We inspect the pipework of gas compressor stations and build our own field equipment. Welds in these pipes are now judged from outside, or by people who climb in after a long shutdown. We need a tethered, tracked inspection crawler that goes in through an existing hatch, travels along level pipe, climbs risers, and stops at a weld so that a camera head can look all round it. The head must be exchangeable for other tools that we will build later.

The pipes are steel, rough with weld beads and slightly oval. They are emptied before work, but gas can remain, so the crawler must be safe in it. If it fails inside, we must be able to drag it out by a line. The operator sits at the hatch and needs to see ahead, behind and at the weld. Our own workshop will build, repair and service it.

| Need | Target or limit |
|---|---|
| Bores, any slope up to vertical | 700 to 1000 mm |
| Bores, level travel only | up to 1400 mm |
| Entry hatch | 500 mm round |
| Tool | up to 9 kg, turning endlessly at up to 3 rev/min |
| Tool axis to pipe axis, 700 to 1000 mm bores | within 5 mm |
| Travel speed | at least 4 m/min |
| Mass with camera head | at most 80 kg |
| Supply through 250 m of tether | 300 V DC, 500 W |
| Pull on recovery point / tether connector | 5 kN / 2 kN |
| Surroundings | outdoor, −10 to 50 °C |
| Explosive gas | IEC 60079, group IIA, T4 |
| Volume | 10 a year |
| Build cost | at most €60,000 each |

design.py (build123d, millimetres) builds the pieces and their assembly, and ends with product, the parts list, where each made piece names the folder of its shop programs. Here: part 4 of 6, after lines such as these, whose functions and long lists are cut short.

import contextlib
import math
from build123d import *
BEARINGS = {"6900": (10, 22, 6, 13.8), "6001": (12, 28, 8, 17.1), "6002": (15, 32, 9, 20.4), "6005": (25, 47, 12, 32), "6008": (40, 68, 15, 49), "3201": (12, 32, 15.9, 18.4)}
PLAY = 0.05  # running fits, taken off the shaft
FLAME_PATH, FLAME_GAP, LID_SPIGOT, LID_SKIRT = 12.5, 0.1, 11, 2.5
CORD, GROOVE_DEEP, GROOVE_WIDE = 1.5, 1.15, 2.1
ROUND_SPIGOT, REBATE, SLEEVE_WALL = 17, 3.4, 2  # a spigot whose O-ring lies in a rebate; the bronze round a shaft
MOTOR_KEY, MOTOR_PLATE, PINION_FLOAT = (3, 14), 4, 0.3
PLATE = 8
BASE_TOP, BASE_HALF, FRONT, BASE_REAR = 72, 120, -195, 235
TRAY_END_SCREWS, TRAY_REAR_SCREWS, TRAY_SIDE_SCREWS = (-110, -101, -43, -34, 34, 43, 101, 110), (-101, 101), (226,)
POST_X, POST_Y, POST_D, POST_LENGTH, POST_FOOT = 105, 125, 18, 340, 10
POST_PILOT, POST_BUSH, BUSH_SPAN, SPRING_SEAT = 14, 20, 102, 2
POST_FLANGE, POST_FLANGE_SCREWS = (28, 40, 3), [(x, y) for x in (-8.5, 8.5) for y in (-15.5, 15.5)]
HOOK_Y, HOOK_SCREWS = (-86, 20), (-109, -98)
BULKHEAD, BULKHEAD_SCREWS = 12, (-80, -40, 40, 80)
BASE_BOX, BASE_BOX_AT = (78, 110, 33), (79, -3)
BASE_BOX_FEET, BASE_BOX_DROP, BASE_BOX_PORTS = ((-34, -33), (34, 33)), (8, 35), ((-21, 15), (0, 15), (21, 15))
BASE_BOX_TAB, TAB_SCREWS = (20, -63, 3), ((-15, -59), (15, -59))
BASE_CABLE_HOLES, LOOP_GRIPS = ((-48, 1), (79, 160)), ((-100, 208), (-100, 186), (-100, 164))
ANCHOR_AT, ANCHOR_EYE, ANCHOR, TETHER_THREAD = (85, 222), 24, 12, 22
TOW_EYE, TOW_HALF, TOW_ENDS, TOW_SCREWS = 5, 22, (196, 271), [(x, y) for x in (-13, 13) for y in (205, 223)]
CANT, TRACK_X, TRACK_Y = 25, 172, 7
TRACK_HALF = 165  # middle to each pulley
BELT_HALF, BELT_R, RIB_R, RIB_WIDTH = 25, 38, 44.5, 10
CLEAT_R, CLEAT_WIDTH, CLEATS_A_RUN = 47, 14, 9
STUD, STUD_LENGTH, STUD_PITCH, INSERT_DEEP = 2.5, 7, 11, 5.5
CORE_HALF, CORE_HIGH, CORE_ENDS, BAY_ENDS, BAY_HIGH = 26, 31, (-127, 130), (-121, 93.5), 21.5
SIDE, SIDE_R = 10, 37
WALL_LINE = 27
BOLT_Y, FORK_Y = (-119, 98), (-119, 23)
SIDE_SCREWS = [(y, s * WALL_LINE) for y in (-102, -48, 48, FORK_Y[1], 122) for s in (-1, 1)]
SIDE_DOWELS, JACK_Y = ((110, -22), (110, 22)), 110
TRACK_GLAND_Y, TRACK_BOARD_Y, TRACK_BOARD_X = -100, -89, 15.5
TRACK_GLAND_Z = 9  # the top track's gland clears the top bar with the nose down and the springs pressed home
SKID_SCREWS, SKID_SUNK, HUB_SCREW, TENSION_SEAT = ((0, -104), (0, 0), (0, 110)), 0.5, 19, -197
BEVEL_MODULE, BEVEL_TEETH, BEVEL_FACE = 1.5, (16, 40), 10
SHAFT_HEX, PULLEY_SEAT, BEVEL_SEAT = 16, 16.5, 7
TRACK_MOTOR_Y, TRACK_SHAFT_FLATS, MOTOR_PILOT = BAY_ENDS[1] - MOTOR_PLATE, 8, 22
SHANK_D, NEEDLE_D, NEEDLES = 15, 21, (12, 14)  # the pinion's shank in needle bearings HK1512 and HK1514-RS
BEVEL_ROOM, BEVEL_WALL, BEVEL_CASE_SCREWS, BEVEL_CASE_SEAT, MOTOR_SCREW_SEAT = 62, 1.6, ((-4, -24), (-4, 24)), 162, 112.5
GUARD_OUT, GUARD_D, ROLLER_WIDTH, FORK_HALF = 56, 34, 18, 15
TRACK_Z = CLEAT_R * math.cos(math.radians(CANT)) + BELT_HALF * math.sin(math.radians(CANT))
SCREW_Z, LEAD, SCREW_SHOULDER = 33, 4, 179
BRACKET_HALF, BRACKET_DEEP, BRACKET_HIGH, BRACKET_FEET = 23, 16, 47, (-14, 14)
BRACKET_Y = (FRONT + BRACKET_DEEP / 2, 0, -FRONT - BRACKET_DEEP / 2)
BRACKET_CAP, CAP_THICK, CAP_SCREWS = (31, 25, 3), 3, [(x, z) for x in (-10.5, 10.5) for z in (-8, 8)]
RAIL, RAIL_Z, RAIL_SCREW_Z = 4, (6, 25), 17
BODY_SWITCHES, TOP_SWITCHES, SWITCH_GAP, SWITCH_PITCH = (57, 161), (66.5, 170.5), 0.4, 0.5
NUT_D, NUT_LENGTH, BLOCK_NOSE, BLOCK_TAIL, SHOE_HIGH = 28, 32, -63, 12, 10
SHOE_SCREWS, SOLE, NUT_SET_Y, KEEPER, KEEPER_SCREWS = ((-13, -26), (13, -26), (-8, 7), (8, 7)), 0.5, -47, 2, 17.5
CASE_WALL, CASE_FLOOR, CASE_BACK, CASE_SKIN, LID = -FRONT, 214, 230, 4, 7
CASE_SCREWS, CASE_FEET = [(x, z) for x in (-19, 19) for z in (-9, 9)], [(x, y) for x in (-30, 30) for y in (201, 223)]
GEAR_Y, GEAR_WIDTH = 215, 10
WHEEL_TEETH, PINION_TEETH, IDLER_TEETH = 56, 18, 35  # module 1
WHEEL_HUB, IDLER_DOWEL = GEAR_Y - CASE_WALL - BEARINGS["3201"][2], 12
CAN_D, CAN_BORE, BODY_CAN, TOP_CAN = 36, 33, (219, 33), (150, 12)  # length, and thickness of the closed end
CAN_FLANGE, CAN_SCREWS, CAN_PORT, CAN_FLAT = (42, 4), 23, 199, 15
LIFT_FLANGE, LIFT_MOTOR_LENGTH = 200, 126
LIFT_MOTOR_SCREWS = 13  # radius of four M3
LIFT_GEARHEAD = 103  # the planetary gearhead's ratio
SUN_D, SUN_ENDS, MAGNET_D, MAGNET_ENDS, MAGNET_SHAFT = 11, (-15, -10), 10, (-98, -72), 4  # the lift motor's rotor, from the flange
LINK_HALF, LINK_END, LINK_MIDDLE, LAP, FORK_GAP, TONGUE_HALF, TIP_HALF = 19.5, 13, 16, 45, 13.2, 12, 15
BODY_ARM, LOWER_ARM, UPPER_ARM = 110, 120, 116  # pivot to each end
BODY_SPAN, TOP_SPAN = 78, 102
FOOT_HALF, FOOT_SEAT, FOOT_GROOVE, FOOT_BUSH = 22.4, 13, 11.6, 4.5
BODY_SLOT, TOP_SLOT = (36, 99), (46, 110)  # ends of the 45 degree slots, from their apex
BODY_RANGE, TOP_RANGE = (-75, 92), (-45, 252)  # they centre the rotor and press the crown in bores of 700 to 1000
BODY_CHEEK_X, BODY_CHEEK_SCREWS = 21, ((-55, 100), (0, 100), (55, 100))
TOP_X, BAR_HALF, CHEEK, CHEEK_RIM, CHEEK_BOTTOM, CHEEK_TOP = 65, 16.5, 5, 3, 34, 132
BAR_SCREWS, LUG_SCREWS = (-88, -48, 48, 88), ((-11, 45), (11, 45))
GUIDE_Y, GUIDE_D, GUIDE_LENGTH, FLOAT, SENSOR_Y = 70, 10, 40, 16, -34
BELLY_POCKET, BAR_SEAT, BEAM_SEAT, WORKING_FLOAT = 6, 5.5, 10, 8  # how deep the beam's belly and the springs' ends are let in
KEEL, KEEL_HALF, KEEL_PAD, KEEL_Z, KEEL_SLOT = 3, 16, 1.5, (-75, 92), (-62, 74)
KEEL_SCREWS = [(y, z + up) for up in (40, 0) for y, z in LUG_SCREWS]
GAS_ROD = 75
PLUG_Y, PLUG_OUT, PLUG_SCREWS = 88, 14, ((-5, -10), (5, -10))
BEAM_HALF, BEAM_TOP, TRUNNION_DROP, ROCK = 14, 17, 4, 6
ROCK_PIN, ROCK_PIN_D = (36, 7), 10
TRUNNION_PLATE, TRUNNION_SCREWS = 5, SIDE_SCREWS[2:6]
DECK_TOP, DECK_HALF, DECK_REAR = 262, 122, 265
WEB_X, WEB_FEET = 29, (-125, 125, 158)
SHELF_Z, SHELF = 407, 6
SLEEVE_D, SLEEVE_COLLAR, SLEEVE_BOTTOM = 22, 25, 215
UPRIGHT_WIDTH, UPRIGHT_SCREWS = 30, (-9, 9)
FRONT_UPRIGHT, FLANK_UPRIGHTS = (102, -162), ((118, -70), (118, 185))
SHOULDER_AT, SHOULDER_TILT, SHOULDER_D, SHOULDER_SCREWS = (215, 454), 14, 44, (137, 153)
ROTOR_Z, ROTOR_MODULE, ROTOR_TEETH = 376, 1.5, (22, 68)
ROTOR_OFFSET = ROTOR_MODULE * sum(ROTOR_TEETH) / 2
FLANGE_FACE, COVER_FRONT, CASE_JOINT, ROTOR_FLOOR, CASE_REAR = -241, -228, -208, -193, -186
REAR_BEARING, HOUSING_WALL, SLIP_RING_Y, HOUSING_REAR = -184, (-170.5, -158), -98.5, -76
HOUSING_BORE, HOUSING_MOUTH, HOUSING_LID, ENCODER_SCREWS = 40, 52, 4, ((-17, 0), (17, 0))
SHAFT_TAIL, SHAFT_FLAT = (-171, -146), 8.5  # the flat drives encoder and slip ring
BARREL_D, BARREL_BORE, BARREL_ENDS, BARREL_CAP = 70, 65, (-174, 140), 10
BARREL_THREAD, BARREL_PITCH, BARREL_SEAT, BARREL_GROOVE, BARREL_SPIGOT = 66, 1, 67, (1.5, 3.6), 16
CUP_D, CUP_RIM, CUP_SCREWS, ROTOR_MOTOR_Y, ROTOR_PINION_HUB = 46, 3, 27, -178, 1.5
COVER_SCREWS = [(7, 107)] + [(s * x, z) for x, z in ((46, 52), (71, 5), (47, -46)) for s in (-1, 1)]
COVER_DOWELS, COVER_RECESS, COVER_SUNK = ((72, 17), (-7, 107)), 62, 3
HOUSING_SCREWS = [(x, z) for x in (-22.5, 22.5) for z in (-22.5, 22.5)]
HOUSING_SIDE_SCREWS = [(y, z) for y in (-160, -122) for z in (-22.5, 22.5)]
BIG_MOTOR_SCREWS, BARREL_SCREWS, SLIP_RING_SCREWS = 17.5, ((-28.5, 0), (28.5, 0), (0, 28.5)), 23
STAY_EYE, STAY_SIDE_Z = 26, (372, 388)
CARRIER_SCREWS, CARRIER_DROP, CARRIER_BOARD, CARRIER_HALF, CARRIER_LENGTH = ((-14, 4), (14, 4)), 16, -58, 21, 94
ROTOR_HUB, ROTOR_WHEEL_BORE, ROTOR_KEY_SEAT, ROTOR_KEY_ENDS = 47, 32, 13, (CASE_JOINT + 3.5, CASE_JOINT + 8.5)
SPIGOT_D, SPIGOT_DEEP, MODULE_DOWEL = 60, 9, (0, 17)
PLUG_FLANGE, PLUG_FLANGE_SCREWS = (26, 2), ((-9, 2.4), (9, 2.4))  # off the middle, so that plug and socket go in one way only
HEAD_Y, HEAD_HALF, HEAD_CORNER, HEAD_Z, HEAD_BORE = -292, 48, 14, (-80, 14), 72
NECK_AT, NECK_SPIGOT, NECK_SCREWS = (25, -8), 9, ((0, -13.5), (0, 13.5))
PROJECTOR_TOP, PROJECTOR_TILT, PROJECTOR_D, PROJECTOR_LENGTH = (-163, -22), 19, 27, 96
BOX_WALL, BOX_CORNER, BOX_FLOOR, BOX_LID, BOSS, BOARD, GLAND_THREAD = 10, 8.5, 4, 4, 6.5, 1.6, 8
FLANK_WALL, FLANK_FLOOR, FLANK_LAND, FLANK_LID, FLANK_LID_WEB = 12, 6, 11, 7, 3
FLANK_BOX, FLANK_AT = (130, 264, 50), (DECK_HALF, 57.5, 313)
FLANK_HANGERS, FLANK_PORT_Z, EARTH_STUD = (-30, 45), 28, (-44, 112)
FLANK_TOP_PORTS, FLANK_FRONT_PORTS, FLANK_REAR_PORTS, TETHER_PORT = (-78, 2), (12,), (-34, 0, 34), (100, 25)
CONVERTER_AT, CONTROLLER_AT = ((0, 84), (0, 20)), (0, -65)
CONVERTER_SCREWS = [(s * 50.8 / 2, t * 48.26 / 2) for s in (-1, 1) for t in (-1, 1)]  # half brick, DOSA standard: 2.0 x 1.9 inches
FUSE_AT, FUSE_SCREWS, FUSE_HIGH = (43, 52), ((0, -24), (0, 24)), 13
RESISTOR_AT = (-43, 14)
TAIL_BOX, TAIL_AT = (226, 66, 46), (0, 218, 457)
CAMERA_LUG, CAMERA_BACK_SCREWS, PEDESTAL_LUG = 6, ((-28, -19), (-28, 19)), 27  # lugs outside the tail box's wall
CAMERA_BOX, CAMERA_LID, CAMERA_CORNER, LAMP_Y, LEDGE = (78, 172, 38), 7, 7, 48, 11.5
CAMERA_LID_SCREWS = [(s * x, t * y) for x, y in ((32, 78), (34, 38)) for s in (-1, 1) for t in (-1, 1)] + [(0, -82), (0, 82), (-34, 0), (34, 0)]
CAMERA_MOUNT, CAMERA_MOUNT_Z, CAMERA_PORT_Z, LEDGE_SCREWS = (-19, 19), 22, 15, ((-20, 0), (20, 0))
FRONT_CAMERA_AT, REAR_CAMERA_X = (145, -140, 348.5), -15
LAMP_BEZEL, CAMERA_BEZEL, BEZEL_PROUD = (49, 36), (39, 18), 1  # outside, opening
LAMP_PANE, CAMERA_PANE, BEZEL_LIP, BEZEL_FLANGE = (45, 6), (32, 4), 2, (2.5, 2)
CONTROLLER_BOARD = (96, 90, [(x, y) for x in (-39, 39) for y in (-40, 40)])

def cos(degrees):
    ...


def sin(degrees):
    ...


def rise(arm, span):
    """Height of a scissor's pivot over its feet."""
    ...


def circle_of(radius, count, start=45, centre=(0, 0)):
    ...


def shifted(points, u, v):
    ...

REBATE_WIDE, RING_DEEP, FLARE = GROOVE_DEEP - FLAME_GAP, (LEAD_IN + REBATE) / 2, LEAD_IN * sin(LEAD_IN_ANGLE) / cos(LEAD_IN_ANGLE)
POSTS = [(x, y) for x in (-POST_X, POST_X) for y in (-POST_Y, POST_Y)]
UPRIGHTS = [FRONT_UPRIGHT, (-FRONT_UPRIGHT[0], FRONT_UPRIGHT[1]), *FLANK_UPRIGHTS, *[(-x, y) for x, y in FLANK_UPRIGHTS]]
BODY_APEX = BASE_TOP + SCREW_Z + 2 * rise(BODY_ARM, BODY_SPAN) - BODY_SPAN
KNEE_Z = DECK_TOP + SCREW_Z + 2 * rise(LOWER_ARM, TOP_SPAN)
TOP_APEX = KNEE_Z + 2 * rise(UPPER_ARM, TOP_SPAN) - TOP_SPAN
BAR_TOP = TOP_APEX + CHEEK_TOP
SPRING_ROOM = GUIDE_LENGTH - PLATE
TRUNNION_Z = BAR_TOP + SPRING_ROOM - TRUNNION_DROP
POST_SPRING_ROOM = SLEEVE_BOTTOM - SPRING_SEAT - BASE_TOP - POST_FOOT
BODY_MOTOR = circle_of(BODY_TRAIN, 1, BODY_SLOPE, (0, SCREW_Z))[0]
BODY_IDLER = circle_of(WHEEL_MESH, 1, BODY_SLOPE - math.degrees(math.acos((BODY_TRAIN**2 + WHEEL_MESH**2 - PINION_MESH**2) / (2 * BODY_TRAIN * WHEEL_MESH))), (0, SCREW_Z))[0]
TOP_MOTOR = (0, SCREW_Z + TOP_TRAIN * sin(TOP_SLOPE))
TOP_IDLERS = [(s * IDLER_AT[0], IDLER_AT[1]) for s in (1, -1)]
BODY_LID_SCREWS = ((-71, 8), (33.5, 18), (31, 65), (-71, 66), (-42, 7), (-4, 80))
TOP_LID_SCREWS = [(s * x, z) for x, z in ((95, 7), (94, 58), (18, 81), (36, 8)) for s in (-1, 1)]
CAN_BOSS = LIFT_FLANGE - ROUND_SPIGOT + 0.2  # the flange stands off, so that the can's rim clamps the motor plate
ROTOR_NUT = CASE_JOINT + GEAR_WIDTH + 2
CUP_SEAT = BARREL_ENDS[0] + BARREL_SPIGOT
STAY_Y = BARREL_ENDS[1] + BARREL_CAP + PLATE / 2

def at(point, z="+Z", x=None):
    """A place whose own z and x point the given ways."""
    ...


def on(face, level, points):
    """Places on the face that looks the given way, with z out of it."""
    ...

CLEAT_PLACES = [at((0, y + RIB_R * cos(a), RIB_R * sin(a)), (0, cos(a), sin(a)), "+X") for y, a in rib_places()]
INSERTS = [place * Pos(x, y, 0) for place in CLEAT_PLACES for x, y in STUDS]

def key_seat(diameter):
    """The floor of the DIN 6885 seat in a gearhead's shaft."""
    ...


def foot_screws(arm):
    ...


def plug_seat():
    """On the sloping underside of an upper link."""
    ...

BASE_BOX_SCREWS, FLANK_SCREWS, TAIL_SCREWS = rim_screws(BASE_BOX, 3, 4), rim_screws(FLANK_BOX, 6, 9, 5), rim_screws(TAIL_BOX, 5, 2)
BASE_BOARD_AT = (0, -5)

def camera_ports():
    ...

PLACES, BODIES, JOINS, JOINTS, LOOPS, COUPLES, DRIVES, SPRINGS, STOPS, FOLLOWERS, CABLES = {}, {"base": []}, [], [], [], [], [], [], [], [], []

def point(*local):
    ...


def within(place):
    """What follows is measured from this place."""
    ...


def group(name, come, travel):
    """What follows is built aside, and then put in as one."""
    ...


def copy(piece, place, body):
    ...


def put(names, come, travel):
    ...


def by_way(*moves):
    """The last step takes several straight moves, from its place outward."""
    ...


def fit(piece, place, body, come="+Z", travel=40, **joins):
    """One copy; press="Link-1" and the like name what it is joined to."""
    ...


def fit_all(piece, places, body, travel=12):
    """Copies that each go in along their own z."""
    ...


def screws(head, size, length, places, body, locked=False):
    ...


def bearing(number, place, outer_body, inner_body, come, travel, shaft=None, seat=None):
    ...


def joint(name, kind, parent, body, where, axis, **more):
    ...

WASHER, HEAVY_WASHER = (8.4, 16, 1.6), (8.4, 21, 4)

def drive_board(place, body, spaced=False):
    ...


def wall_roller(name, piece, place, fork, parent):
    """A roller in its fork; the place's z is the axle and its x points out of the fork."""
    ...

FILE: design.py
def track_unit(side, frame):
    drive, idler, motor = f"{side} track", f"{side} idler", f"{side} track motor"
    outer = CORE_HALF + SIDE
    core = fit("Track core", Location(), frame)
    flange, half_tooth = at((0, TRACK_MOTOR_Y, 0), "+Y"), 180 / BEVEL_TEETH[0]
    for piece, z in (("Needle bearing", 2), ("Flame sleeve", 2 + NEEDLES[0]), ("Sealed needle bearing", 2 + NEEDLES[0] + FLAME_PATH)):
        fit(piece, flange * Pos(0, 0, z), frame, "+Y", 45, press=core)
    fit("Motor seat", flange, frame)
    by_way((0, -10, 0), (-60, 0, 0))
    gearmotor = put([copy("Track gearmotor", flange, frame), copy("Track gearmotor shaft", flange * Rot(0, 0, -half_tooth), motor)], "-X", 60)
    by_way((0, -26, 0), (-60, 0, 0))
    screws("Cap", 4, 30, on("+Y", MOTOR_SCREW_SEAT, circle_of(BIG_MOTOR_SCREWS, 4)), frame, locked=True)
    fit_all("Stopping plug", on("+Y", CORE_ENDS[1], circle_of(BIG_MOTOR_SCREWS, 4)), frame)
    drive_board(at((TRACK_BOARD_X, TRACK_BOARD_Y, 0), "-X", "-Z"), frame)
    pinion = fit("Bevel pinion", at((0, TRACK_HALF, 0), "-Y") * Rot(0, 0, half_tooth), motor, "+Y", 45, glue=gearmotor[1])
    for face, s in (("+Z", 1), ("-Z", -1)):
        edge = at((0, 0, s * CORE_HIGH), face, (s, 0, 0))
        fit("Belt skid", edge, frame, face)
        screws("Sunk", 3, 6, on(face, s * (CORE_HIGH + 3 - SKID_SUNK), SKID_SCREWS), frame, locked=True)
        for x in (-1, 1):
            fit("Wear strip", edge * Pos(x * (PULLEY_SEAT + BELT_HALF) / 2, 0, 0), frame, face, 10, glue=core)
    for face, s in (("-X", -1), ("+X", 1)):
        for place in on(face, s * (CORE_HALF - 8), SIDE_DOWELS):
            fit("Dowel 5x16", place, frame, face, 12, press=core)
    rings = []
    with group(f"{side} drive shaft", "+Y", 80):
        shaft = fit("Drive shaft", at((0, TRACK_HALF, 0), "+X"), drive)
        wheel = fit("Bevel wheel", at((0, TRACK_HALF, 0), "+X"), drive, "+X")
        with group(f"{side} bevel case", "-X", 60):
            case = fit("Bevel case", Location(), frame)
            fit("Shaft lip seal", at((0.3 - PULLEY_SEAT, TRACK_HALF, 0), "+X"), frame, "-X", 10, press=case)
        fit("Wheel seal", at((PULLEY_SEAT - 0.3, TRACK_HALF, 0), "-X"), frame, "+X", 25, glue=case)
        for face, s in (("-X", -1), ("+X", 1)):
            pulley = fit("Drive pulley", at((s * PULLEY_SEAT, TRACK_HALF, 0), face), drive, face)
            rings.append(bearing("6002", at((s * BELT_HALF, TRACK_HALF, 0), face), frame, drive, face, 15, shaft=shaft)[0])
    with group(f"{side} gland plate", "-X", 40):
        fit("Track gland plate", at((-CORE_HALF, 0, 0), "-X", "+Z"), frame, press=rings[0])
        fit("Track O-ring", at((RING_DEEP - CORE_HALF, 0, 0), "+X"), frame, "+X", 20)
    own = [p for p in SIDE_SCREWS if side != "top" or p not in TRUNNION_SCREWS]
    screws("Sunk", 5, 20, on("-X", -outer, own), frame)
    screws("Cap", 4, 40, on("+Y", BEVEL_CASE_SEAT, BEVEL_CASE_SCREWS), frame, locked=True)
    with group(f"{side} belt", "+X", 70):  # the idler lies between the rows of teeth, and goes in with the belt
        belt = fit("Track belt", Location(), frame)  # belt and cleats run round the pulleys, but are listed with the frame
        fit_all("Cleat", CLEAT_PLACES, frame, 6)
        fit_all("Cleat stud", [place * Pos(0, 0, CLEAT_R - RIB_R) for place in INSERTS], frame, STUD_LENGTH + 1)
        with group(f"{side} idler set", "+X", 80):
            axle = fit("Idler axle", at((0, -TRACK_HALF, 0), "+X"), frame)
            idle = fit("Idler", at((0, -TRACK_HALF, 0), "+X"), idler, "+X", 70)
            for face, s in (("-X", -1), ("+X", 1)):
                bearing("6001", at((s * (BELT_HALF - BEARINGS["6001"][2]), -TRACK_HALF, 0), face), idler, frame, face, 25, axle, idle)
    fit("Track cover plate", at((CORE_HALF, 0, 0), "+X", "-Z"), frame, "+X", press=rings[1])
    screws("Sunk", 5, 20, on("+X", outer, [p for p in own if side == "top" or p[0] not in FORK_Y]), frame)
    screws("Cap", 4, 40, on("-Y", TENSION_SEAT, [(s * (CORE_HALF + SIDE / 2), 0) for s in (-1, 1)]), frame, locked=True)
    for face, s in (("-X", -1), ("+X", 1)):
        fit("Hub cover", at((s * outer, -TRACK_HALF, 0), face, "+Z"), frame, face)
        screws("Sunk", 4, 16, on(face, s * (outer + 6), [(-TRACK_HALF, -HUB_SCREW), (-TRACK_HALF, HUB_SCREW)]), frame)
        if side == "top":
            fit("Trunnion plate", Rot(0, 0, 90 - 90 * s) * Pos(outer, 0, 0), frame, face)
            screws("Sunk", 5, 25, on(face, s * (outer + TRUNNION_PLATE), TRUNNION_SCREWS), frame)
    fit_all("Gland M12", on("-X", -outer, [(TRACK_GLAND_Y, TRACK_GLAND_Z)]), frame)
    joint(drive, "hinge", frame, drive, (0, TRACK_HALF, 0), "+X" if side == "right" else "-X")
    joint(idler, "hinge", frame, idler, (0, -TRACK_HALF, 0), "+X" if side == "right" else "-X")
    joint(motor, "hinge", frame, motor, (0, TRACK_MOTOR_Y, 0), "+Y" if side == "right" else "-Y")
    COUPLES.append({"follows": motor, "drive": drive, "ratio": BEVEL_TEETH[1] / BEVEL_TEETH[0], "between": [pinion, wheel]})
    COUPLES.append({"follows": idler, "drive": drive, "between": [idle, pulley], "belt": belt})
    # 0.22 N m x 81 x 0.72 gives 12.8 N m at the gearhead, which is held to 11; the bevel pair makes 26 of it.
    # The mesh then loads the needle bearings with 1.9 and 0.8 kN, of 8 allowed. That torque is for risers, where the unit warms by 1.2 K a minute;
    # level travel takes a fifth of it. The winding's thermistor makes the drive rest before the belt passes 80 C.
    DRIVES.append({"joint": drive, "by": gearmotor, "rated": 25, "peak": 35, "speed": 120, "brake": True})


def screw_drive(name, parent, cap, phase=0):
    """A two-handed screw with its nut blocks, brackets and rails."""
    spindle, axis = f"{name} screw", gear_place(((0, SCREW_Z), WHEEL_TEETH, phase), 0)
    screw = fit("Lead screw", axis, spindle)
    fit("Middle bracket", Location(), parent, "-Y", 210)
    nuts = []
    for end, way, turned in (("front", "-Y", 0), ("rear", "+Y", 180)):
        block = f"{name} {end} nut"
        with within(Rot(0, 0, turned)):
            with group(block + " block", "-Y", 170):
                span = BODY_SPAN if name == "body" else TOP_SPAN
                carrier = fit("Nut block", Pos(0, -span, SCREW_Z), block)
                for face, s in (("+X", 1), ("-X", -1)):
                    fit("Foot bush", at((s * (13 - FOOT_BUSH), -span, SCREW_Z), face), block, face, 10, press=carrier)
                shoe = fit("Nut shoe", Pos(0, -span, 0), block, "-Z")
                screws("Sunk", 4, 16, on("-Z", 1, shifted(SHOE_SCREWS, 0, -span)), block, locked=True)
                fit("Shoe sole", Pos(0, -span, 0), block, "-Z", 10, glue=shoe)
            nuts.append(fit("Lead nut", at((0, BLOCK_NOSE + NUT_LENGTH - span, SCREW_Z), "-Y"), block, "-Y", 130))
            screws("Set", 5, 6, on("+Z", SCREW_Z + 19, [(0, NUT_SET_Y - span)]), block, locked=True)
            fit("Nut keeper", at((0, BLOCK_NOSE - span, SCREW_Z), "-Y"), block, "-Y", 100)
            screws("Button", 3, 8, on("-Y", BLOCK_NOSE - KEEPER - span, circle_of(KEEPER_SCREWS, 4, 45, (0, SCREW_Z))), block, locked=True)
    bearing("6900", at((0, -SCREW_SHOULDER, SCREW_Z), "-Y"), parent, spindle, "-Y", 20, shaft=screw)
    fit("Screw bracket", Pos(0, BRACKET_Y[0], 0), parent, "-Y")
    fit("Rear bracket", Pos(0, BRACKET_Y[2], 0), parent, "+Y", 60)
    for turned in (0, 180):
        with within(Rot(0, 0, turned)):
            fit("Rail", Pos(BRACKET_HALF, 0, 0), parent, "+X")
            screws("Sunk", 4, 12, on("+X", BRACKET_HALF + RAIL, [(y, RAIL_SCREW_Z) for y in BRACKET_Y]), parent)
    fit(cap, at((0, FRONT + CAP_THICK, SCREW_Z), "-Y"), parent, "-Y")
    screws("Sunk", 3, 8, on("-Y", FRONT, shifted(CAP_SCREWS, 0, SCREW_Z)), parent)
    joint(spindle, "hinge", parent, spindle, (0, 0, SCREW_Z), "+Y")
    travel = [span - end for end in reversed(BODY_SLOT if name == "body" else TOP_SLOT)]
    for end, way, nut in (("front", "+Y", nuts[0]), ("rear", "-Y", nuts[1])):
        joint(f"{name} {end} nut", "slide", parent, f"{name} {end} nut", (0, span if end == "rear" else -span, SCREW_Z), way, range=travel)
    if name == "left":
        COUPLES.append({"follows": "left front nut", "drive": spindle, "ratio": -LEAD / 360, "between": [nuts[0], screw], "unit": True})
    else:
        COUPLES.append({"follows": spindle, "drive": f"{name} front nut", "ratio": -360 / LEAD, "between": [screw, nuts[0]], "unit": True})
    COUPLES.append({"follows": f"{name} rear nut", "drive": spindle, "ratio": -LEAD / 360, "between": [nuts[1], screw], "unit": True})


def end_switches(parent, places):
    """The rear nut block's side comes before one at each end of its travel; their threads set the gap."""
    fit_all("End switch", on("+X", LINK_HALF + SWITCH_GAP, [(y, RAIL_SCREW_Z) for y in places]), parent)


def pivot(piece, half, where, body):
    y, z = where
    fit(piece, at((half + 0.15, y, z), "+X"), body, "+X", 45)
    fit("Pivot cap", at((-half - 0.15, y, z), "-X"), body, "-X", 10)
    screws("Sunk", 4, 12, on("-X", -half - 2.65, [where]), body, locked=True)


def crossed_links(name, piece, arm, span, foot_z, half, tip_half=0, pin_turned=0):
    """Two links on their middle pivot; link a has its foot in front. With tip_half, their upper ends carry rollers."""
    z, slope = foot_z + rise(arm, span), math.degrees(math.acos(span / arm))
    for letter, turned in (("a", 0), ("b", 180)):
        body = f"{name} link {letter}"
        with within(Pos(0, 0, z) * Rot(0, 0, turned) * Rot(slope, 0, 0)), group(body, "+X", 50) if turned else contextlib.nullcontext():
            link = fit(piece, Location(), body)
            fit("Pivot bush", at((1, 0, 0), "-X"), body, "-X", 15, press=link)
            if piece == "Upper link":
                for face, s in (("+X", 1), ("-X", -1)):
                    fit("Pivot bush", at((s * TONGUE_HALF, -arm, 0), face), body, face, 15, press=link)
            if body == "right upper link b":
                with within(plug_seat()):
                    fit("Plug bracket", Location(), body, "+Z", 10)
                    screws("Button", 3, 8, on("+Z", 3, PLUG_SCREWS), body)
                    fit_all("Sensor plug", on("+Y", 4, [(0, PLUG_OUT)]), body)
            if tip_half:
                length = 55 if tip_half == LINK_HALF else 45
                fit(f"Dowel 10x{length}", at((-length / 2, arm, 0), "+X"), body, "+X", 60, press=link)
                fit_all("Slot roller", [at((tip_half + 0.1, arm, 0), "+X"), at((-tip_half - 0.1, arm, 0), "-X")], body)
    with within(Rot(0, 0, pin_turned)):
        pivot("Pivot pin" if half == LINK_HALF else "Short pivot pin", half, (0, z), f"{name} link a")
    LOOPS.append({"between": [f"{name} link a", f"{name} link b"], "at": point(0, 0, z), "axis": [1, 0, 0]})


def pin_feet(name, arm, span):
    for letter, end, s in zip("ab", ("front", "rear"), (-1, 1)):
        body = f"{name} link {letter}"
        with within(Pos(0, s * span, SCREW_Z) * Rot(0, 0, 90 + 90 * s) * Rot(math.degrees(math.acos(span / arm)), 0, 0)):
            fit_all("Foot pin", [at((FOOT_HALF, 0, 0), "+X"), at((-FOOT_HALF, 0, 0), "-X")], body, 16)
            screws("Set", 4, 6, on("+Z", FOOT_GROOVE / 2 + 6, foot_screws(0)), body, locked=True)
        joint(f"{name} {end} foot", "hinge", f"{name} {end} nut", body, (0, s * span, SCREW_Z), (-s, 0, 0))


def slots(holder, name, span, z):
    for letter, s in (("a", 1), ("b", -1)):
        LOOPS.append({"between": [holder, f"{name} link {letter}"], "type": "slot", "at": point(0, s * span, z), "axis": [1, 0, 0], "along": [0, s * cos(45), sin(45)]})


def meshing(driver, teeth, centre):
    """A gear as (centre, teeth, angle of its first tooth), set to mesh with the driver."""
    toward = math.degrees(math.atan2(centre[1] - driver[0][1], centre[0] - driver[0][0]))
    return centre, teeth, toward + 180 + (180 + (toward - driver[2]) * driver[1]) / teeth


TOP_GEARS = [((TOP_X, SCREW_Z), WHEEL_TEETH, 0)]  # from the right screw to the left
for gear in ((IDLER_TEETH, TOP_IDLERS[0]), (PINION_TEETH, TOP_MOTOR), (IDLER_TEETH, TOP_IDLERS[1]), (WHEEL_TEETH, (-TOP_X, SCREW_Z))):
    TOP_GEARS.append(meshing(TOP_GEARS[-1], *gear))


def gear_place(gear, y, way="+Y"):
    (x, z), _, angle = gear
    return at((x, y, z), way, (cos(angle), 0, sin(angle)))


def lift_motor(name, parent, case, can, pinion, spindles):
    """A lift's gear case with its motor, its can and the fixed bearings of the screws, given as {body: x}; gives the motor's case and rotor, and its gearhead's couple."""
    (x, z), turning, spinning = pinion[0], f"{name} lift motor", f"{name} lift rotor"
    length = (BODY_CAN if name == "body" else TOP_CAN)[0]
    with group(f"{name} gear case", "+Y", length + 40):
        housing = fit(case, Location(), parent)
        for spindle, screw_x in spindles.items():
            bearing("3201", at((screw_x, CASE_WALL, SCREW_Z), "+Y"), parent, spindle, "-Y", 30, seat=housing)
        fit("Lift motor sleeve", at((x, GEAR_Y - PINION_FLOAT, z), "-Y"), parent, "+Y", 30, press=housing)
        for place in on("+Y", LIFT_FLANGE + 0.2, circle_of(LIFT_MOTOR_SCREWS, 2, 0, (x, z))):
            fit("Dowel 4x10", place, parent, "-Y", 30, press=housing)
        with group(f"{name} gearmotor", "-Y", 50):
            flange = at((x, LIFT_FLANGE, z), "+Y")
            stator, output, rotor = put([copy("Lift gearmotor", flange, parent), copy("Lift gearmotor shaft", gear_place(pinion, LIFT_FLANGE), turning), copy("Lift gearmotor rotor", flange, spinning)], "-Y", 30)
            fit("Motor plate", flange, parent, "+Y")
            screws("Sunk", 3, 10, on("+Y", LIFT_FLANGE + MOTOR_PLATE, circle_of(LIFT_MOTOR_SCREWS, 4, 45, (x, z))), parent, locked=True)
        with within(at((x, LIFT_FLANGE, z), "-Y")):
            with group(f"{name} motor can", "+Z", 140):
                tube = fit(can, Location(), parent)
                fit("Can O-ring", Pos(0, 0, LIFT_FLANGE - CAN_BOSS - RING_DEEP), parent, "-Z", 20)
            screws("Cap", 3, 10, on("+Z", ROUND_SPIGOT + CAN_FLANGE[1], circle_of(CAN_SCREWS, 4)), parent, locked=True)
            if name == "body":
                fit("Can plug", Pos(0, 0, length), parent, "+Z", 15, glue=tube)
            fit_all("Gland M12", on("-Y", -CAN_FLAT, [(0, CAN_PORT)]) if name == "body" else [Pos(0, 0, length)], parent)
        motor_key(gear_place(pinion, GEAR_Y), 8, turning)
    screws("Sunk", 4, 30, on("+Y", CASE_FLOOR, [p for screw_x in spindles.values() for p in shifted(CASE_SCREWS, screw_x, SCREW_Z)]), parent, locked=True)
    joint(turning, "hinge", parent, turning, (x, LIFT_FLANGE, z), "+Y")
    joint(spinning, "hinge", parent, spinning, (x, LIFT_FLANGE + MAGNET_ENDS[1], z), "+Y")
    return [stator, rotor], {"follows": spinning, "drive": turning, "ratio": LIFT_GEARHEAD, "between": [rotor, output], "unit": True}


def motor_key(place, shaft, body):
    """It goes in once the shaft has passed its flame sleeve."""
    with within(place):
        fit("Key 3x3x14", Pos(key_seat(shaft), 0, 0), body)
        by_way((3, 0, 0), (0, 0, 25))


def screw_wheel(gear, body):
    with within(gear_place(gear, GEAR_Y)):
        wheel = fit("Screw wheel", Location(), body, "+Z", 25)
        fit("Washer M8", Pos(0, 0, GEAR_WIDTH), body, "+Z", 10)
        fit("Thin nut M8 with thread lock", Pos(0, 0, GEAR_WIDTH + WASHER[2]), body, "+Z", 10)
    return body, wheel, WHEEL_TEETH


def lift_pinion(gear, body):
    """It lies between the flame sleeve and the lid's bush."""
    return body, fit("Lift pinion", gear_place(gear, GEAR_Y), body, "+Y", 25), PINION_TEETH


def idler_gear(name, gear, parent, case):
    body = f"{name} idler gear"
    fit("Dowel 8x32", gear_place(gear, CASE_FLOOR - IDLER_DOWEL), parent, "+Y", 35, press=case)
    with group(body, "+Y", 25):
        idler = fit("Idler gear", gear_place(gear, GEAR_Y), body)
        fit("Idler bush", gear_place(gear, CASE_FLOOR + 0.5), body, "+Y", 20, press=idler)
    joint(body, "hinge", parent, body, (gear[0][0], GEAR_Y, gear[0][1]), "+Y")
    return idler


def gear_train(*train):
    """Couples along gears that are given as (joint, copy, teeth)."""
    return [{"follows": b[0], "drive": a[0], "ratio": -a[2] / b[2], "between": [b[1], a[1]]} for a, b in zip(train, train[1:])]


def gear_lid(piece, holes, motor, body):
    with group(piece.lower(), "+Y", 20):
        lid = fit(piece, Location(), body)
        fit("Pinion bush", at((motor[0], GEAR_Y + GEAR_WIDTH + 0.5, motor[1]), "+Y"), body, "-Y", 10, press=lid)
    screws("Button", 3, 12, on("+Y", CASE_BACK + LID, holes), body)


def box_lid(piece, size, holes, body, screw=("Sunk", 3, 10), seat=BOX_LID):
    fit(piece.replace("lid", "O-ring"), Pos(0, 0, size[2] - GROOVE_DEEP / 2), body)
    fit(piece, Pos(0, 0, size[2]), body)
    screws(*screw, on("+Z", size[2] + seat, holes), body)


def camera_box(name):
    deep = CAMERA_BOX[2]
    ledge, face = deep - LEDGE, deep + CAMERA_LID
    fit("Camera box", Location(), "deck")
    fit_all("Gland M12", camera_ports(), "deck")
    for piece, y in (("Lamp board", -LAMP_Y), ("Drive camera", 0), ("Lamp board", LAMP_Y)):
        board = fit(piece, Pos(0, y, ledge) * Rot(0, 0, 180 * (y < 0)), "deck")
        screws("Button", 3, 6, on("+Z", ledge + BOARD, shifted(LEDGE_SCREWS, 0, y)), "deck")
        if y:
            fit("Lamp reflector", Pos(0, y, ledge + BOARD), "deck", glue=board)
    fit("Camera box O-ring", Pos(0, 0, deep - GROOVE_DEEP / 2), "deck")
    with group(name + " lid", "+Z", 20):
        lid = fit("Camera lid", Pos(0, 0, deep), "deck")
        for kind, y, pane in (("Lamp", -LAMP_Y, LAMP_PANE), ("Camera", 0, CAMERA_PANE), ("Lamp", LAMP_Y, LAMP_PANE)):
            ring = fit(f"{kind} bezel", Pos(0, y, face), "deck", "-Z", glue=lid)
            fit(f"{kind} window", Pos(0, y, face + BEZEL_PROUD - BEZEL_LIP - pane[1]), "deck", "-Z", glue=ring)
    screws("Cap", 3, 10, on("+Z", face - 3, CAMERA_LID_SCREWS), "deck")


TRACKS = {"right": Pos(TRACK_X, TRACK_Y, TRACK_Z) * Rot(0, -CANT, 0), "left": Pos(-TRACK_X, TRACK_Y, TRACK_Z) * Rot(0, CANT - 180, 0), "top": Pos(0, 0, TRUNNION_Z) * Rot(-ROCK, 0, 0)}
FLANK_PLACE, TAIL_PLACE = at(FLANK_AT, "+X", "-Z"), at(TAIL_AT, "+Y")
FRONT_CAMERA = at(FRONT_CAMERA_AT, "-Y")
REAR_CAMERA = at((REAR_CAMERA_X, TAIL_AT[1] + CAMERA_LUG, TAIL_AT[2] + (TAIL_BOX[1] + CAMERA_BOX[0]) / 2), "+Y", "+Z")
HEAD_PLACE, BARREL_END = Pos(0, HEAD_Y, ROTOR_Z), at((0, BARREL_ENDS[1], ROTOR_Z + ROTOR_OFFSET), "+Y")
ROTOR_BOARD = BARREL_END * Pos(0, 0, -BARREL_SPIGOT) * at((0, CARRIER_DROP - 3, CARRIER_BOARD), "-Y", "-X")
PROJECTOR = Pos(PROJECTOR_TOP[0], NECK_AT[1], PROJECTOR_TOP[1]) * Rot(0, -PROJECTOR_TILT, 0)

def build_base():
    with within(Pos(0, 0, BASE_TOP)):
        fit("Base plate", Location(), "base")
        for y in BOLT_Y:
            fit("Bulkhead", Pos(0, y + TRACK_Y, -BASE_TOP), "base", "-Z")
            screws("Sunk", 5, 16, on("+Z", 0, [(x, y + TRACK_Y) for x in BULKHEAD_SCREWS]), "base")
        with group("body lift", "+Z", 60):
            screw_drive("body", "base", "Bracket cap")
            end_switches("base", BODY_SWITCHES)
            with group("body scissor", "+Z", 60):
                crossed_links("body", "Body link", BODY_ARM, BODY_SPAN, SCREW_Z, LINK_HALF, LINK_HALF)
            pin_feet("body", BODY_ARM, BODY_SPAN)
        screws("Cap", 5, 16, on("-Z", -PLATE, [(x, y) for x in BRACKET_FEET for y in BRACKET_Y]), "base")
        wheel = ((0, SCREW_Z), WHEEL_TEETH, 0)
        idler = meshing(wheel, IDLER_TEETH, BODY_IDLER)
        pinion = meshing(idler, PINION_TEETH, BODY_MOTOR)
        motor, gearhead = lift_motor("body", "base", "Body gear case", "Body motor can", pinion, {"body screw": 0})
        screws("Cap", 5, 16, on("-Z", -PLATE, CASE_FEET), "base")
        COUPLES.extend(gear_train(screw_wheel(wheel, "body screw"), ("body idler gear", idler_gear("body", idler, "base", "Body gear case-1"), IDLER_TEETH), lift_pinion(pinion, "body lift motor")))
        COUPLES.append(gearhead)
        gear_lid("Body gear lid", BODY_LID_SCREWS, BODY_MOTOR, "base")
        # 8 N m x 56 / 18 x 0.9 on Tr16x4 (31% efficient) pull the nuts with 10.9 kN in all; folded, the deck rises 5.1 times as fast
        # as they close, which leaves 2100 N. The screw locks itself, which is listed as a brake
        DRIVES.append({"joint": "body lift", "by": motor, "rated": 1950, "peak": 2900, "speed": 5, "brake": True})
        with within(Pos(*BASE_BOX_AT, 0)):
            with group("base box", "+Z", 40):
                fit("Base box", Location(), "base")
                fit_all("Gland M12", on("-Z", 0, [BASE_BOX_DROP]) + on("+Y", BASE_BOX[1] / 2, BASE_BOX_PORTS), "base")
                drive_board(Pos(*BASE_BOARD_AT, BOX_FLOOR + BOSS), "base")
                box_lid("Base box lid", BASE_BOX, BASE_BOX_SCREWS, "base")
            screws("Cap", 4, 16, on("-Z", -PLATE, BASE_BOX_FEET), "base")
            screws("Button", 3, 8, on("+Z", BASE_BOX_TAB[2], TAB_SCREWS), "base")
        for y in HOOK_Y:
            fit("Cable hook", Pos(0, y, 0), "base")
            screws("Cap", 4, 16, on("-Z", -PLATE, [(x, y) for x in HOOK_SCREWS]), "base")
        fit_all("Cable grip", on("+Z", 0, LOOP_GRIPS), "base")
        fit("Tether anchor", Pos(*ANCHOR_AT, 0), "base")
        screws("Cap", 6, 16, on("-Z", -PLATE, [(ANCHOR_AT[0] + x, ANCHOR_AT[1]) for x in BRACKET_FEET]), "base")
        fit_all("Tether connector", on("+Y", ANCHOR_AT[1] + ANCHOR / 2, [(ANCHOR_AT[0], ANCHOR_EYE)]), "base", 25)
        for k, (x, y) in enumerate(POSTS):
            with group(f"post {k + 1}", "+Z", 60):
                post = fit("Guide post", Pos(x, y, 0), "base")
                fit("Post foot", Pos(x, y, 0), "base", "-Z", 15, press=post)
            screws("Button", 3, 8, on("+Z", POST_FLANGE[2], shifted(POST_FLANGE_SCREWS, x, y)), "base")
            spring = fit("Post spring", Pos(x, y, POST_FOOT), "base", "+Z", POST_LENGTH)
            SPRINGS.append({"copy": spring, "from": ["base", point(x, y, POST_FOOT)], "to": ["deck", point(x, y, POST_FOOT + POST_SPRING_ROOM)]})
            fit("Spring seat", Pos(x, y, POST_FOOT + POST_SPRING_ROOM), "deck", "+Z", 210)
            fit("Large washer M8", at((x, y, -PLATE), "-Z"), "base", "+Y" if y > 0 else "-Y", 15)
        screws("Cap", 8, 20, on("-Z", -PLATE - HEAVY_WASHER[2], POSTS), "base", locked=True)
        fit("Tow eye", Pos(0, 0, -PLATE), "base", "-Z")
        screws("Cap", 6, 12, on("-Z", -PLATE - TOW_EYE, TOW_SCREWS), "base", locked=True)
    for side in ("right", "left"):
        with within(TRACKS[side]):
            with group(f"{side} track unit", "+X", 80):
                track_unit(side, "base")
            outer = CORE_HALF + SIDE
            screws("Cap", 5, 80, on("+X", outer, [(BOLT_Y[1], -WALL_LINE), (BOLT_Y[1], WALL_LINE)]), "base")
            for y, end, length in zip(FORK_Y, ("front", "rear"), (85, 25)):
                with group(f"{side} {end} guard", "+X", 20):
                    fork = fit("Guard fork", at((outer, y, 0), "+X", "+Z"), "base")
                    wall_roller(f"{side} {end} guard roller", "Guard roller", Pos(GUARD_OUT, y, 0), fork, "base")
                screws("Cap", 5, length, on("+X", outer + 5, [(y, -WALL_LINE), (y, WALL_LINE)]), "base")
    fit("Base tray", Location(), "base", "-Z", 70)
    line = BASE_TOP - PLATE / 2
    sides = [(y, line) for y in TRAY_SIDE_SCREWS]
    screws("Button", 3, 8, on("-Y", FRONT, [(x, line) for x in TRAY_END_SCREWS]) + on("+Y", BASE_REAR, [(x, line) for x in TRAY_REAR_SCREWS]) + on("+X", BASE_HALF, sides) + on("-X", -BASE_HALF, sides), "base")


def build_rotor():
    """Measured from the rotor's axis."""
    along = at((0, 0, 0), "+Y")
    wheel = ((0, 0), ROTOR_TEETH[1], 0)
    pinion = meshing(wheel, ROTOR_TEETH[0], (0, ROTOR_OFFSET))
    case = fit("Rotor gear case", Location(), "deck")
    for place in on("+Y", COVER_FRONT, COVER_DOWELS):
        fit("Dowel 5x32", place, "deck", "-Y", 20, press=case)
    with group("rotor motor", "+Y", 30):
        shield = fit("Barrel flange", at((0, CASE_REAR, ROTOR_OFFSET), "+Y"), "deck")
        fit("Rotor motor sleeve", at((0, ROTOR_NUT + PINION_FLOAT, ROTOR_OFFSET), "+Y"), "deck", "-Y", 20, press=shield)
        fit("Barrel O-ring", at((0, BARREL_ENDS[0] + sum(BARREL_GROOVE) / 2, ROTOR_OFFSET), "+Y"), "deck", "+Y", 20)
        with group("rotor gearmotor", "+Y", 60):
            fit("Motor cup", at((0, ROTOR_MOTOR_Y, ROTOR_OFFSET), "+Y"), "deck")
            motor = put([copy("Rotor gearmotor", at((0, ROTOR_MOTOR_Y, ROTOR_OFFSET), "-Y"), "deck"), copy("Rotor gearmotor shaft", gear_place(pinion, ROTOR_MOTOR_Y, "-Y"), "rotor motor")], "+Y", 60)
            screws("Sunk", 4, 12, on("-Y", ROTOR_MOTOR_Y - MOTOR_PLATE, circle_of(BIG_MOTOR_SCREWS, 4, 45, pinion[0])), "deck", locked=True)
        screws("Cap", 3, 10, on("+Y", CUP_SEAT + CUP_RIM, circle_of(CUP_SCREWS, 4, 45, pinion[0])), "deck", locked=True)
    screws("Sunk", 4, 16, on("-Y", ROTOR_FLOOR, shifted(BARREL_SCREWS, 0, ROTOR_OFFSET)), "deck")
    with group("rotor housing", "+Y", 200):
        housing = fit("Rotor housing", Location(), "deck")
        fit("Rotor shaft sleeve", at((0, HOUSING_WALL[0], 0), "+Y"), "deck", "-Y", 35, press=housing)
        place = at((0, HOUSING_WALL[1], 0), "+Y")
        put([copy("Rotor encoder", place, "deck"), copy("Rotor encoder hub", place, "head")], "+Y", 85)
        screws("Cap", 3, 8, on("+Y", HOUSING_WALL[1] + 3, ENCODER_SCREWS), "deck")
    screws("Sunk", 4, 16, on("-Y", ROTOR_FLOOR, HOUSING_SCREWS), "deck")
    seat = gear_place(pinion, ROTOR_NUT, "-Y")
    motor_key(seat, 10, "rotor motor")
    small = fit("Rotor pinion", seat, "rotor motor", "-Y", 25)
    with group("rotor shaft", "-Y", 70):
        cover = fit("Rotor cover", Location(), "deck")
        fit("Rotor pinion bush", at((0, CASE_JOINT, ROTOR_OFFSET), "-Y"), "deck", "+Y", 10, press=cover)
        fit("Rotor lip seal", at((0, COVER_FRONT, 0), "+Y"), "deck", "-Y", 10, press=cover)
        _, front_ring = bearing("6008", at((0, CASE_JOINT, 0), "-Y"), "deck", "head", "+Y", 20, seat=cover)
        shaft = fit("Rotor shaft", along, "head", "-Y", 80, press=front_ring)
        fit("Key 5x5x10", along * Pos(ROTOR_KEY_SEAT, 0, CASE_JOINT + 1), "head", "+X", 10)
        large = fit("Rotor wheel", gear_place(wheel, CASE_JOINT), "head", "+Y", 55)
        fit("Lock nut", at((0, ROTOR_NUT, 0), "+Y"), "head", "+Y", 45)
        bearing("6005", at((0, REAR_BEARING, 0), "+Y"), "deck", "head", "+Y", 45, shaft=shaft)  # pressed by its inner ring, with the shaft's flange on the anvil
        with within(at((0, FLANGE_FACE + SPIGOT_DEEP + 0.5, 0), "+Y")):
            fit("Module socket", Location(), "head", "-Z", 35)
            screws("Sunk", 3, 8, on("-Z", 0, PLUG_FLANGE_SCREWS), "head")
    screws("Button", 5, 30, on("-Y", COVER_FRONT + COVER_SUNK, COVER_SCREWS), "deck")
    place = at((0, SLIP_RING_Y, 0), "+Y")
    put([copy("Slip ring", place, "deck"), copy("Slip ring rotor", at((0, SHAFT_TAIL[1], 0), "+Y"), "head")], "+Y", 80)
    screws("Button", 3, 8, on("+Y", SLIP_RING_Y + 3, circle_of(SLIP_RING_SCREWS, 3, 90)), "deck")
    with within(at((0, HOUSING_REAR, 0), "+Y")):
        with group("rotor housing lid", "+Z", 20):
            fit("Rotor housing lid", Location(), "deck")
            fit("Rotor housing O-ring", Pos(0, 0, -RING_DEEP), "deck", "-Z", 20)
        screws("Cap", 4, 12, on("+Z", HOUSING_LID, HOUSING_SCREWS), "deck")
        fit_all("Gland M12", [Pos(0, 0, HOUSING_LID)], "deck")
    fit("Barrel", at((0, BARREL_ENDS[0], ROTOR_OFFSET), "+Y"), "deck", "+Y", 170)
    with within(Pos(0, 0, -ROTOR_Z)), group("barrel end", "+Y", 115):
        fit("Barrel cap", BARREL_END, "deck")
        fit("Barrel O-ring", BARREL_END * Pos(0, 0, -sum(BARREL_GROOVE) / 2), "deck", "-Y", 20)
        fit("Board carrier", BARREL_END * Pos(0, 0, -BARREL_SPIGOT), "deck", "-Y")
        screws("Button", 3, 8, [BARREL_END * place for place in on("-Z", -BARREL_SPIGOT - 3, CARRIER_SCREWS)], "deck")
        drive_board(ROTOR_BOARD, "deck", spaced=True)
        fit("Barrel stay", Pos(0, STAY_Y, 0), "deck", "+Y")
        screws("Set", 4, 6, on("+Z", ROTOR_Z + ROTOR_OFFSET + (STAY_EYE - PLAY) / 2 + 6, [(0, STAY_Y)]), "deck", locked=True)
        fit_all("Gland M12", [BARREL_END * Pos(0, 0, BARREL_CAP + PLATE)], "deck")
    joint("head rotor", "hinge", "deck", "head", (0, CASE_JOINT, 0), "+Y")
    joint("rotor motor", "hinge", "deck", "rotor motor", (0, CASE_REAR, ROTOR_OFFSET), "+Y")
    COUPLES.append({"follows": "rotor motor", "drive": "head rotor", "ratio": -ROTOR_TEETH[1] / ROTOR_TEETH[0], "between": [small, large]})
    # 353:1 x 68 / 22 is 1091:1; the gearhead gives 7.5 N m
    DRIVES.append({"joint": "head rotor", "by": motor, "rated": 20, "peak": 32, "speed": 18, "brake": True})


def build_deck():
    for turned in (0, 180):
        with within(Rot(0, 0, turned)):
            fit("Body lift cheek", Pos(BODY_CHEEK_X, 0, BODY_APEX), "deck", "+X", 15)
    slots("deck", "body", BODY_SPAN, BODY_APEX + BODY_SPAN)
    under = DECK_TOP - PLATE
    with group("deck frame", "+Z", 210):
        fit("Deck", Pos(0, 0, DECK_TOP), "deck")
        for k, (x, y) in enumerate(POSTS):
            with group(f"sleeve {k + 1}", "+Z", 60):
                sleeve = fit("Post sleeve", Pos(x, y, SLEEVE_BOTTOM), "deck")
                for z in (BUSH_SPAN - POST_BUSH, 0):
                    fit("Post bush", Pos(x, y, SLEEVE_BOTTOM + z), "deck", "-Z", BUSH_SPAN + 5, press=sleeve)
        for face, s in (("+X", 1), ("-X", -1)):
            screws("Set", 4, 6, on(face, s * DECK_HALF, [(t * POST_Y, DECK_TOP - PLATE / 2) for t in (-1, 1)]), "deck", locked=True)
            fit("Web", Pos(WEB_X if s > 0 else -WEB_X - PLATE, 0, 0), "deck")
            screws("Cap", 4, 16, on("-Z", under, [(s * (WEB_X + PLATE / 2), y) for y in WEB_FEET]), "deck")
    with within(Pos(0, 0, ROTOR_Z)), group("rotor", "+Z", 110):
        build_rotor()
    for face, level in (("+X", WEB_X + PLATE), ("-X", -WEB_X - PLATE)):
        screws("Sunk", 5, 16, on(face, level, shifted(BODY_CHEEK_SCREWS, 0, BODY_APEX)), "deck")
        screws("Cap", 5, 16, on(face, level, shifted(HOUSING_SIDE_SCREWS, 0, ROTOR_Z)), "deck")
        screws("Sunk", 4, 16, on(face, level, [(STAY_Y, z) for z in STAY_SIDE_Z]), "deck")
    joint("body lift", "slide", "base", "deck", (POST_X, -POST_Y, DECK_TOP), "+Z", range=BODY_RANGE)


def top_scissor(side):
    """One side of the top lift, from its screw to its rocker beam; measured from the deck, under the screw."""
    housing, beam, out = f"{side} housing", f"{side} beam", 0 if side == "right" else 180
    knee, apex = KNEE_Z - DECK_TOP, TOP_APEX - DECK_TOP
    screw_drive(side, "deck", "Open bracket cap", 0 if side == "right" else TOP_GEARS[-1][2])
    with group(f"{side} lower scissor", "+Z", 60):
        crossed_links(side, "Lower link", LOWER_ARM, TOP_SPAN, SCREW_Z, LINK_HALF)
    pin_feet(side, LOWER_ARM, TOP_SPAN)
    with group(f"{side} upper scissor", "+Z", 60):
        crossed_links(f"{side} upper", "Upper link", UPPER_ARM, TOP_SPAN, knee, TONGUE_HALF, TIP_HALF, pin_turned=180)
    for end, s, lower, upper in (("rear", 1, "a", "b"), ("front", -1, "b", "a")):
        pivot("Pivot pin", LINK_HALF, (s * TOP_SPAN, knee), f"{side} link {lower}")
        joint(f"{side} {end} knee", "hinge", f"{side} link {lower}", f"{side} upper link {upper}", (0, s * TOP_SPAN, knee), (-s, 0, 0))
    # No rail joins deck and housing: the V slots and the keel make it rise straight, which is listed as a slide
    joint("top lift" if side == "right" else "left top lift", "slide", "deck", housing, (0, 0, apex + CHEEK_TOP), "+Z", range=TOP_RANGE)
    slots(housing, f"{side} upper", TOP_SPAN, apex + TOP_SPAN)
    with within(Pos(0, 0, apex)):
        with within(Rot(0, 0, 180) * Pos(BAR_HALF, 0, 0)):
            fit("Keel cheek", Location(), housing, "+X", 15)
            fit("Keel", Pos(CHEEK + KEEL_PAD, 0, 0), housing, "+X", 15)
            screws("Sunk", 3, 8, on("+X", CHEEK + KEEL_PAD + KEEL, KEEL_SCREWS[:2] if out else KEEL_SCREWS), housing, locked=True)
        cheek = fit("Top lift cheek", Pos(BAR_HALF, 0, 0), housing, "+X", 15)
        with group(f"{side} top bar", "+Z", 40), within(Pos(0, 0, CHEEK_TOP)):
            bar = fit("Top bar", Location(), housing)
            if side == "right":
                put([copy("Force sensor", Pos(0, SENSOR_Y, 0), housing), copy("Force sensor rod", Pos(0, SENSOR_Y, -1), "sensor rod")], "+Z", 25)
                joint("sensor rod", "slide", housing, "sensor rod", (0, SENSOR_Y, 0), "+Z", range=[-18, 0])
                FOLLOWERS.append({"joint": "sensor rod", "between": ["Force sensor rod-1", "Rocker beam-1"], "toward": 1})
            for y in (-GUIDE_Y, GUIDE_Y):
                fit("Guide bush", Pos(0, y, 0.5 - PLATE), housing, "+Z", 12, press=bar)
                spring = fit("Track spring", Pos(0, y, -BAR_SEAT), housing)
                SPRINGS.append({"copy": spring, "from": [housing, point(0, y, -BAR_SEAT)], "to": [beam, point(0, y, SPRING_ROOM + BEAM_SEAT)]})
            rocker = fit("Rocker beam", Pos(0, 0, SPRING_ROOM - TRUNNION_DROP) * Rot(0, 0, out), beam)
            guides = fit_all("Shoulder screw", on("-Z", -PLATE, [(0, -GUIDE_Y), (0, GUIDE_Y)]), beam, 55)
        for turned in (0, 180):
            with within(Rot(0, 0, turned)):
                screws("Sunk", 3, 12, on("+X", BAR_HALF + CHEEK, [(y, CHEEK_TOP - PLATE / 2 - 0.5) for y in BAR_SCREWS]), housing)
        with within(Rot(0, 0, out) * Pos(BAR_HALF + CHEEK + (KEEL_PAD + KEEL if out else 0), 0, 0)):  # the left lug lies on the keel
            lug = fit("Lift lug", Location(), housing, "+X")
            screws("Cap", 3, 14 if out else 10, on("+X", 5, LUG_SCREWS), housing)
            if side == "right":
                fit("Data plate", at((0, 0, 93), "+X"), housing, "+X", glue=cheek)
    return lug, rocker, bar, guides


def build_top():
    under, sides, pins = DECK_TOP - PLATE, {}, []
    with within(Pos(0, 0, DECK_TOP)):
        for side, s in (("right", 1), ("left", -1)):
            with within(Pos(s * TOP_X, 0, 0)):
                with group(f"{side} top lift", "+Y", 480):
                    sides[side] = top_scissor(side)
                screws("Cap", 5, 16, on("-Z", -PLATE, [(x, y) for x in BRACKET_FEET for y in BRACKET_Y]), "deck")
                if s > 0:
                    end_switches("deck", TOP_SWITCHES)
        pinion = TOP_GEARS[2]
        motor, gearhead = lift_motor("top", "deck", "Top gear case", "Top motor can", pinion, {"left screw": -TOP_X, "right screw": TOP_X})
        small = lift_pinion(pinion, "top lift motor")
        gears = {}
        for side, large, idler in zip(("right", "left"), TOP_GEARS[::4], TOP_GEARS[1::2]):
            gears[side] = screw_wheel(large, f"{side} screw"), (f"{side} idler gear", idler_gear(side, idler, "deck", "Top gear case-1"), IDLER_TEETH)
        gear_lid("Top gear lid", TOP_LID_SCREWS, TOP_MOTOR, "deck")
    COUPLES[-2:-2] = gear_train(*gears["right"], small, *reversed(gears["left"]))
    COUPLES.append(gearhead)
    # The same gearing pulls these four nuts with 10.9 kN; in a 700 mm pipe the track rises 5.5 times as fast as they close, which leaves 1600 N after the scissors' friction.
    # The rating is the force at the wall, in bores of 700 to 1000. Lower down the lift only raises its own 96 N, with 1100 N as drawn and 900 N folded.
    # The screws lock themselves, which is listed as a brake
    DRIVES.append({"joint": "top lift", "by": motor, "rated": 1400, "peak": 2100, "speed": 5, "brake": True})
    # Four springs, 95 N/mm together, press with 670 N as drawn and 1430 N at their working 8 mm. That leaves 8 mm for weld beads and ovality, with 2190 N at their stop
    for side, s in (("right", 1), ("left", -1)):
        joint(f"{side} float", "slide", f"{side} housing", f"{side} beam", (s * TOP_X, GUIDE_Y, BAR_TOP), "+Z", range=[-FLOAT, 0], holds_by="load")
        STOPS.append({"joint": f"{side} float", "at": 0, "between": [sides[side][3][0], sides[side][2]]})
        STOPS.append({"joint": f"{side} float", "at": -FLOAT, "between": [sides[side][1], sides[side][2]]})

    fit("Front upright", Pos(*UPRIGHTS[1], 0), "deck")
    for place in UPRIGHTS[-2:]:
        fit("Flank upright", Pos(*place, 0), "deck")

    for side, s in (("right", 1), ("left", -1)):
        rod = f"{side} gas spring rod"
        with group(f"{side} shelf", "+Z", 300):
            fit("Shelf", Pos(0, 0, SHELF_Z) if s > 0 else Pos(0, 0, SHELF_Z + SHELF) * Rot(0, 180, 0), "deck")
            if s < 0:
                fit("Cable band", Pos(0, 0, SHELF_Z), "deck", "-Z")
            for end, y in (("front", -POST_Y), ("rear", POST_Y)):
                with within(Pos(0, y, 0) * Rot(0, 0, 90 - 90 * s)):
                    arm = fit("Shoulder arm", Location(), "deck")
                    wall_roller(f"{side} {end} shoulder roller", "Shoulder roller", Pos(SHOULDER_AT[0], 0, SHOULDER_AT[1]) * Rot(0, -SHOULDER_TILT, 0), arm, "deck")
                    screws("Button", 5, 16, on("-Z", SHELF_Z - (s < 0 and y < 0), [(x, 0) for x in SHOULDER_SCREWS]), "deck")
        by_way((0, 0, SHELF + 2), (s * 150, 0, 0))
        _, plunger = put([copy("Gas spring", Pos(s * POST_X, 0, SHELF_Z), "deck"), copy("Gas spring rod", Pos(s * POST_X, 0, TOP_APEX + CHEEK_BOTTOM - GAS_ROD), rod)], "-Z", 58)
        by_way((0, 0, -58), (s * 100, 0, 0))
        joint(rod, "slide", "deck", rod, (s * POST_X, 0, SHELF_Z), "+Z", range=[TOP_RANGE[0] - 2, 0])
        FOLLOWERS.append({"joint": rod, "between": [plunger, sides[side][0]], "toward": 1})

    with group("front camera", "-Y", 80):
        with within(FRONT_CAMERA):
            camera_box("front camera")
        fit("Front upright", Pos(*FRONT_UPRIGHT, 0), "deck", "-X")
        screws("Cap", 4, 16, on("-X", FRONT_UPRIGHT[0] - PLATE / 2, [(FRONT_UPRIGHT[1], FRONT_CAMERA_AT[2] + z) for z in CAMERA_MOUNT]), "deck")
    with group("flank box", "+X", 60):
        with within(FLANK_PLACE):
            width, length, _ = FLANK_BOX
            floor = FLANK_LAND
            fit("Flank box", Location(), "deck")
            for piece, place in zip(("Drive converter", "Service converter"), CONVERTER_AT):
                fit(piece, Pos(*place, floor), "deck", "+Z", 50)
                screws("Button", 3, 8, on("+Z", floor + 3.5, shifted(CONVERTER_SCREWS, *place)), "deck")
            fit("Fuse holder", Pos(*FUSE_AT, floor), "deck", "+Z", 50)
            screws("Button", 3, 8, on("+Z", floor + 3.5, shifted(FUSE_SCREWS, *FUSE_AT)), "deck", locked=True)
            fit("Brake resistor", Pos(*RESISTOR_AT, floor), "deck", "+Z", 50)
            screws("Button", 3, 8, on("+Z", floor + 3.5, [RESISTOR_AT]), "deck")
            fit("Earth lug", Pos(*EARTH_STUD, floor), "deck", "+Z", 50)
            screws("Button", 3, 6, on("+Z", floor + 1.5, [EARTH_STUD]), "deck")
            fit("Controller board", Pos(*CONTROLLER_AT, floor), "deck", "+Z", 50)
            screws("Button", 3, 6, on("+Z", floor + BOARD, shifted(CONTROLLER_BOARD[2], *CONTROLLER_AT)), "deck")
            fit_all("Angle plug", TOP_PLUGS + [FRONT_PLUG], "deck")
            fit_all("Tether plug", [at((-width / 2, *TETHER_PORT), "-X", "+Y")], "deck")
            fit_all("Gland M16", on("+Y", length / 2, [(x, FLANK_PORT_Z) for x in FLANK_REAR_PORTS]), "deck")
            box_lid("Flank box lid", FLANK_BOX, FLANK_SCREWS, "deck", ("Cap", 4, 10), FLANK_LID - 4)
        for x, y in FLANK_UPRIGHTS:
            fit("Flank upright", Pos(x, y, 0), "deck", "-X")
            screws("Cap", 4, 16, on("-X", x - PLATE / 2, [(y, FLANK_AT[2] + z) for z in FLANK_HANGERS]), "deck")
    ends = [(x, y + dy) for x, y in UPRIGHTS for dy in UPRIGHT_SCREWS]
    for s in (1, -1):
        screws("Cap", 4, 16, on("-Z", under, [p for p in ends if s * p[0] > 0]), "deck")
        by_way((0, 0, -34), (s * 150, 0, 0))
    screws("Cap", 4, 12, on("+Z", SHELF_Z + SHELF, ends), "deck")

    with within(TRACKS["top"]):
        with group("top track unit", "+Z", 100):
            track_unit("top", "top track frame")
    for side, turned in (("right", 0), ("left", 180)):
        with within(Rot(0, 0, turned) * Pos(TOP_X, 0, TRUNNION_Z)):
            fit("Trunnion", at((0, 0, 0), "+X", (0, 1, 1)), f"{side} beam", "+X", 55)
            screws("Set", 6, 10, on("+Z", 15, [(0, 0)]), f"{side} beam", locked=True)
            pins.append(fit("Dowel 10x35", at((BEAM_HALF, *ROCK_PIN), "-X"), f"{side} beam", "+X", 55, press=sides[side][1]))
    joint("track rock", "hinge", "right beam", "top track frame", (0, 0, TRUNNION_Z), "+X", range=[0, 2 * ROCK], holds_by="load")
    STOPS.extend({"joint": "track rock", "at": angle, "between": ["Trunnion plate-2", pins[0]]} for angle in (0, 2 * ROCK))
    LOOPS.append({"between": ["top track frame", "left beam"], "at": [-CORE_HALF - SIDE, 0, TRUNNION_Z], "axis": [1, 0, 0]})


TOP_PLUGS = [at((-FLANK_BOX[0] / 2, y, FLANK_PORT_Z), "-X", (0, cos(swing), sin(swing))) for y, swing in zip(FLANK_TOP_PORTS, (10, 0))]
FRONT_PLUG = at((FLANK_FRONT_PORTS[0], -FLANK_BOX[1] / 2, FLANK_PORT_Z), "-Y", (-cos(22), 0, sin(22)))
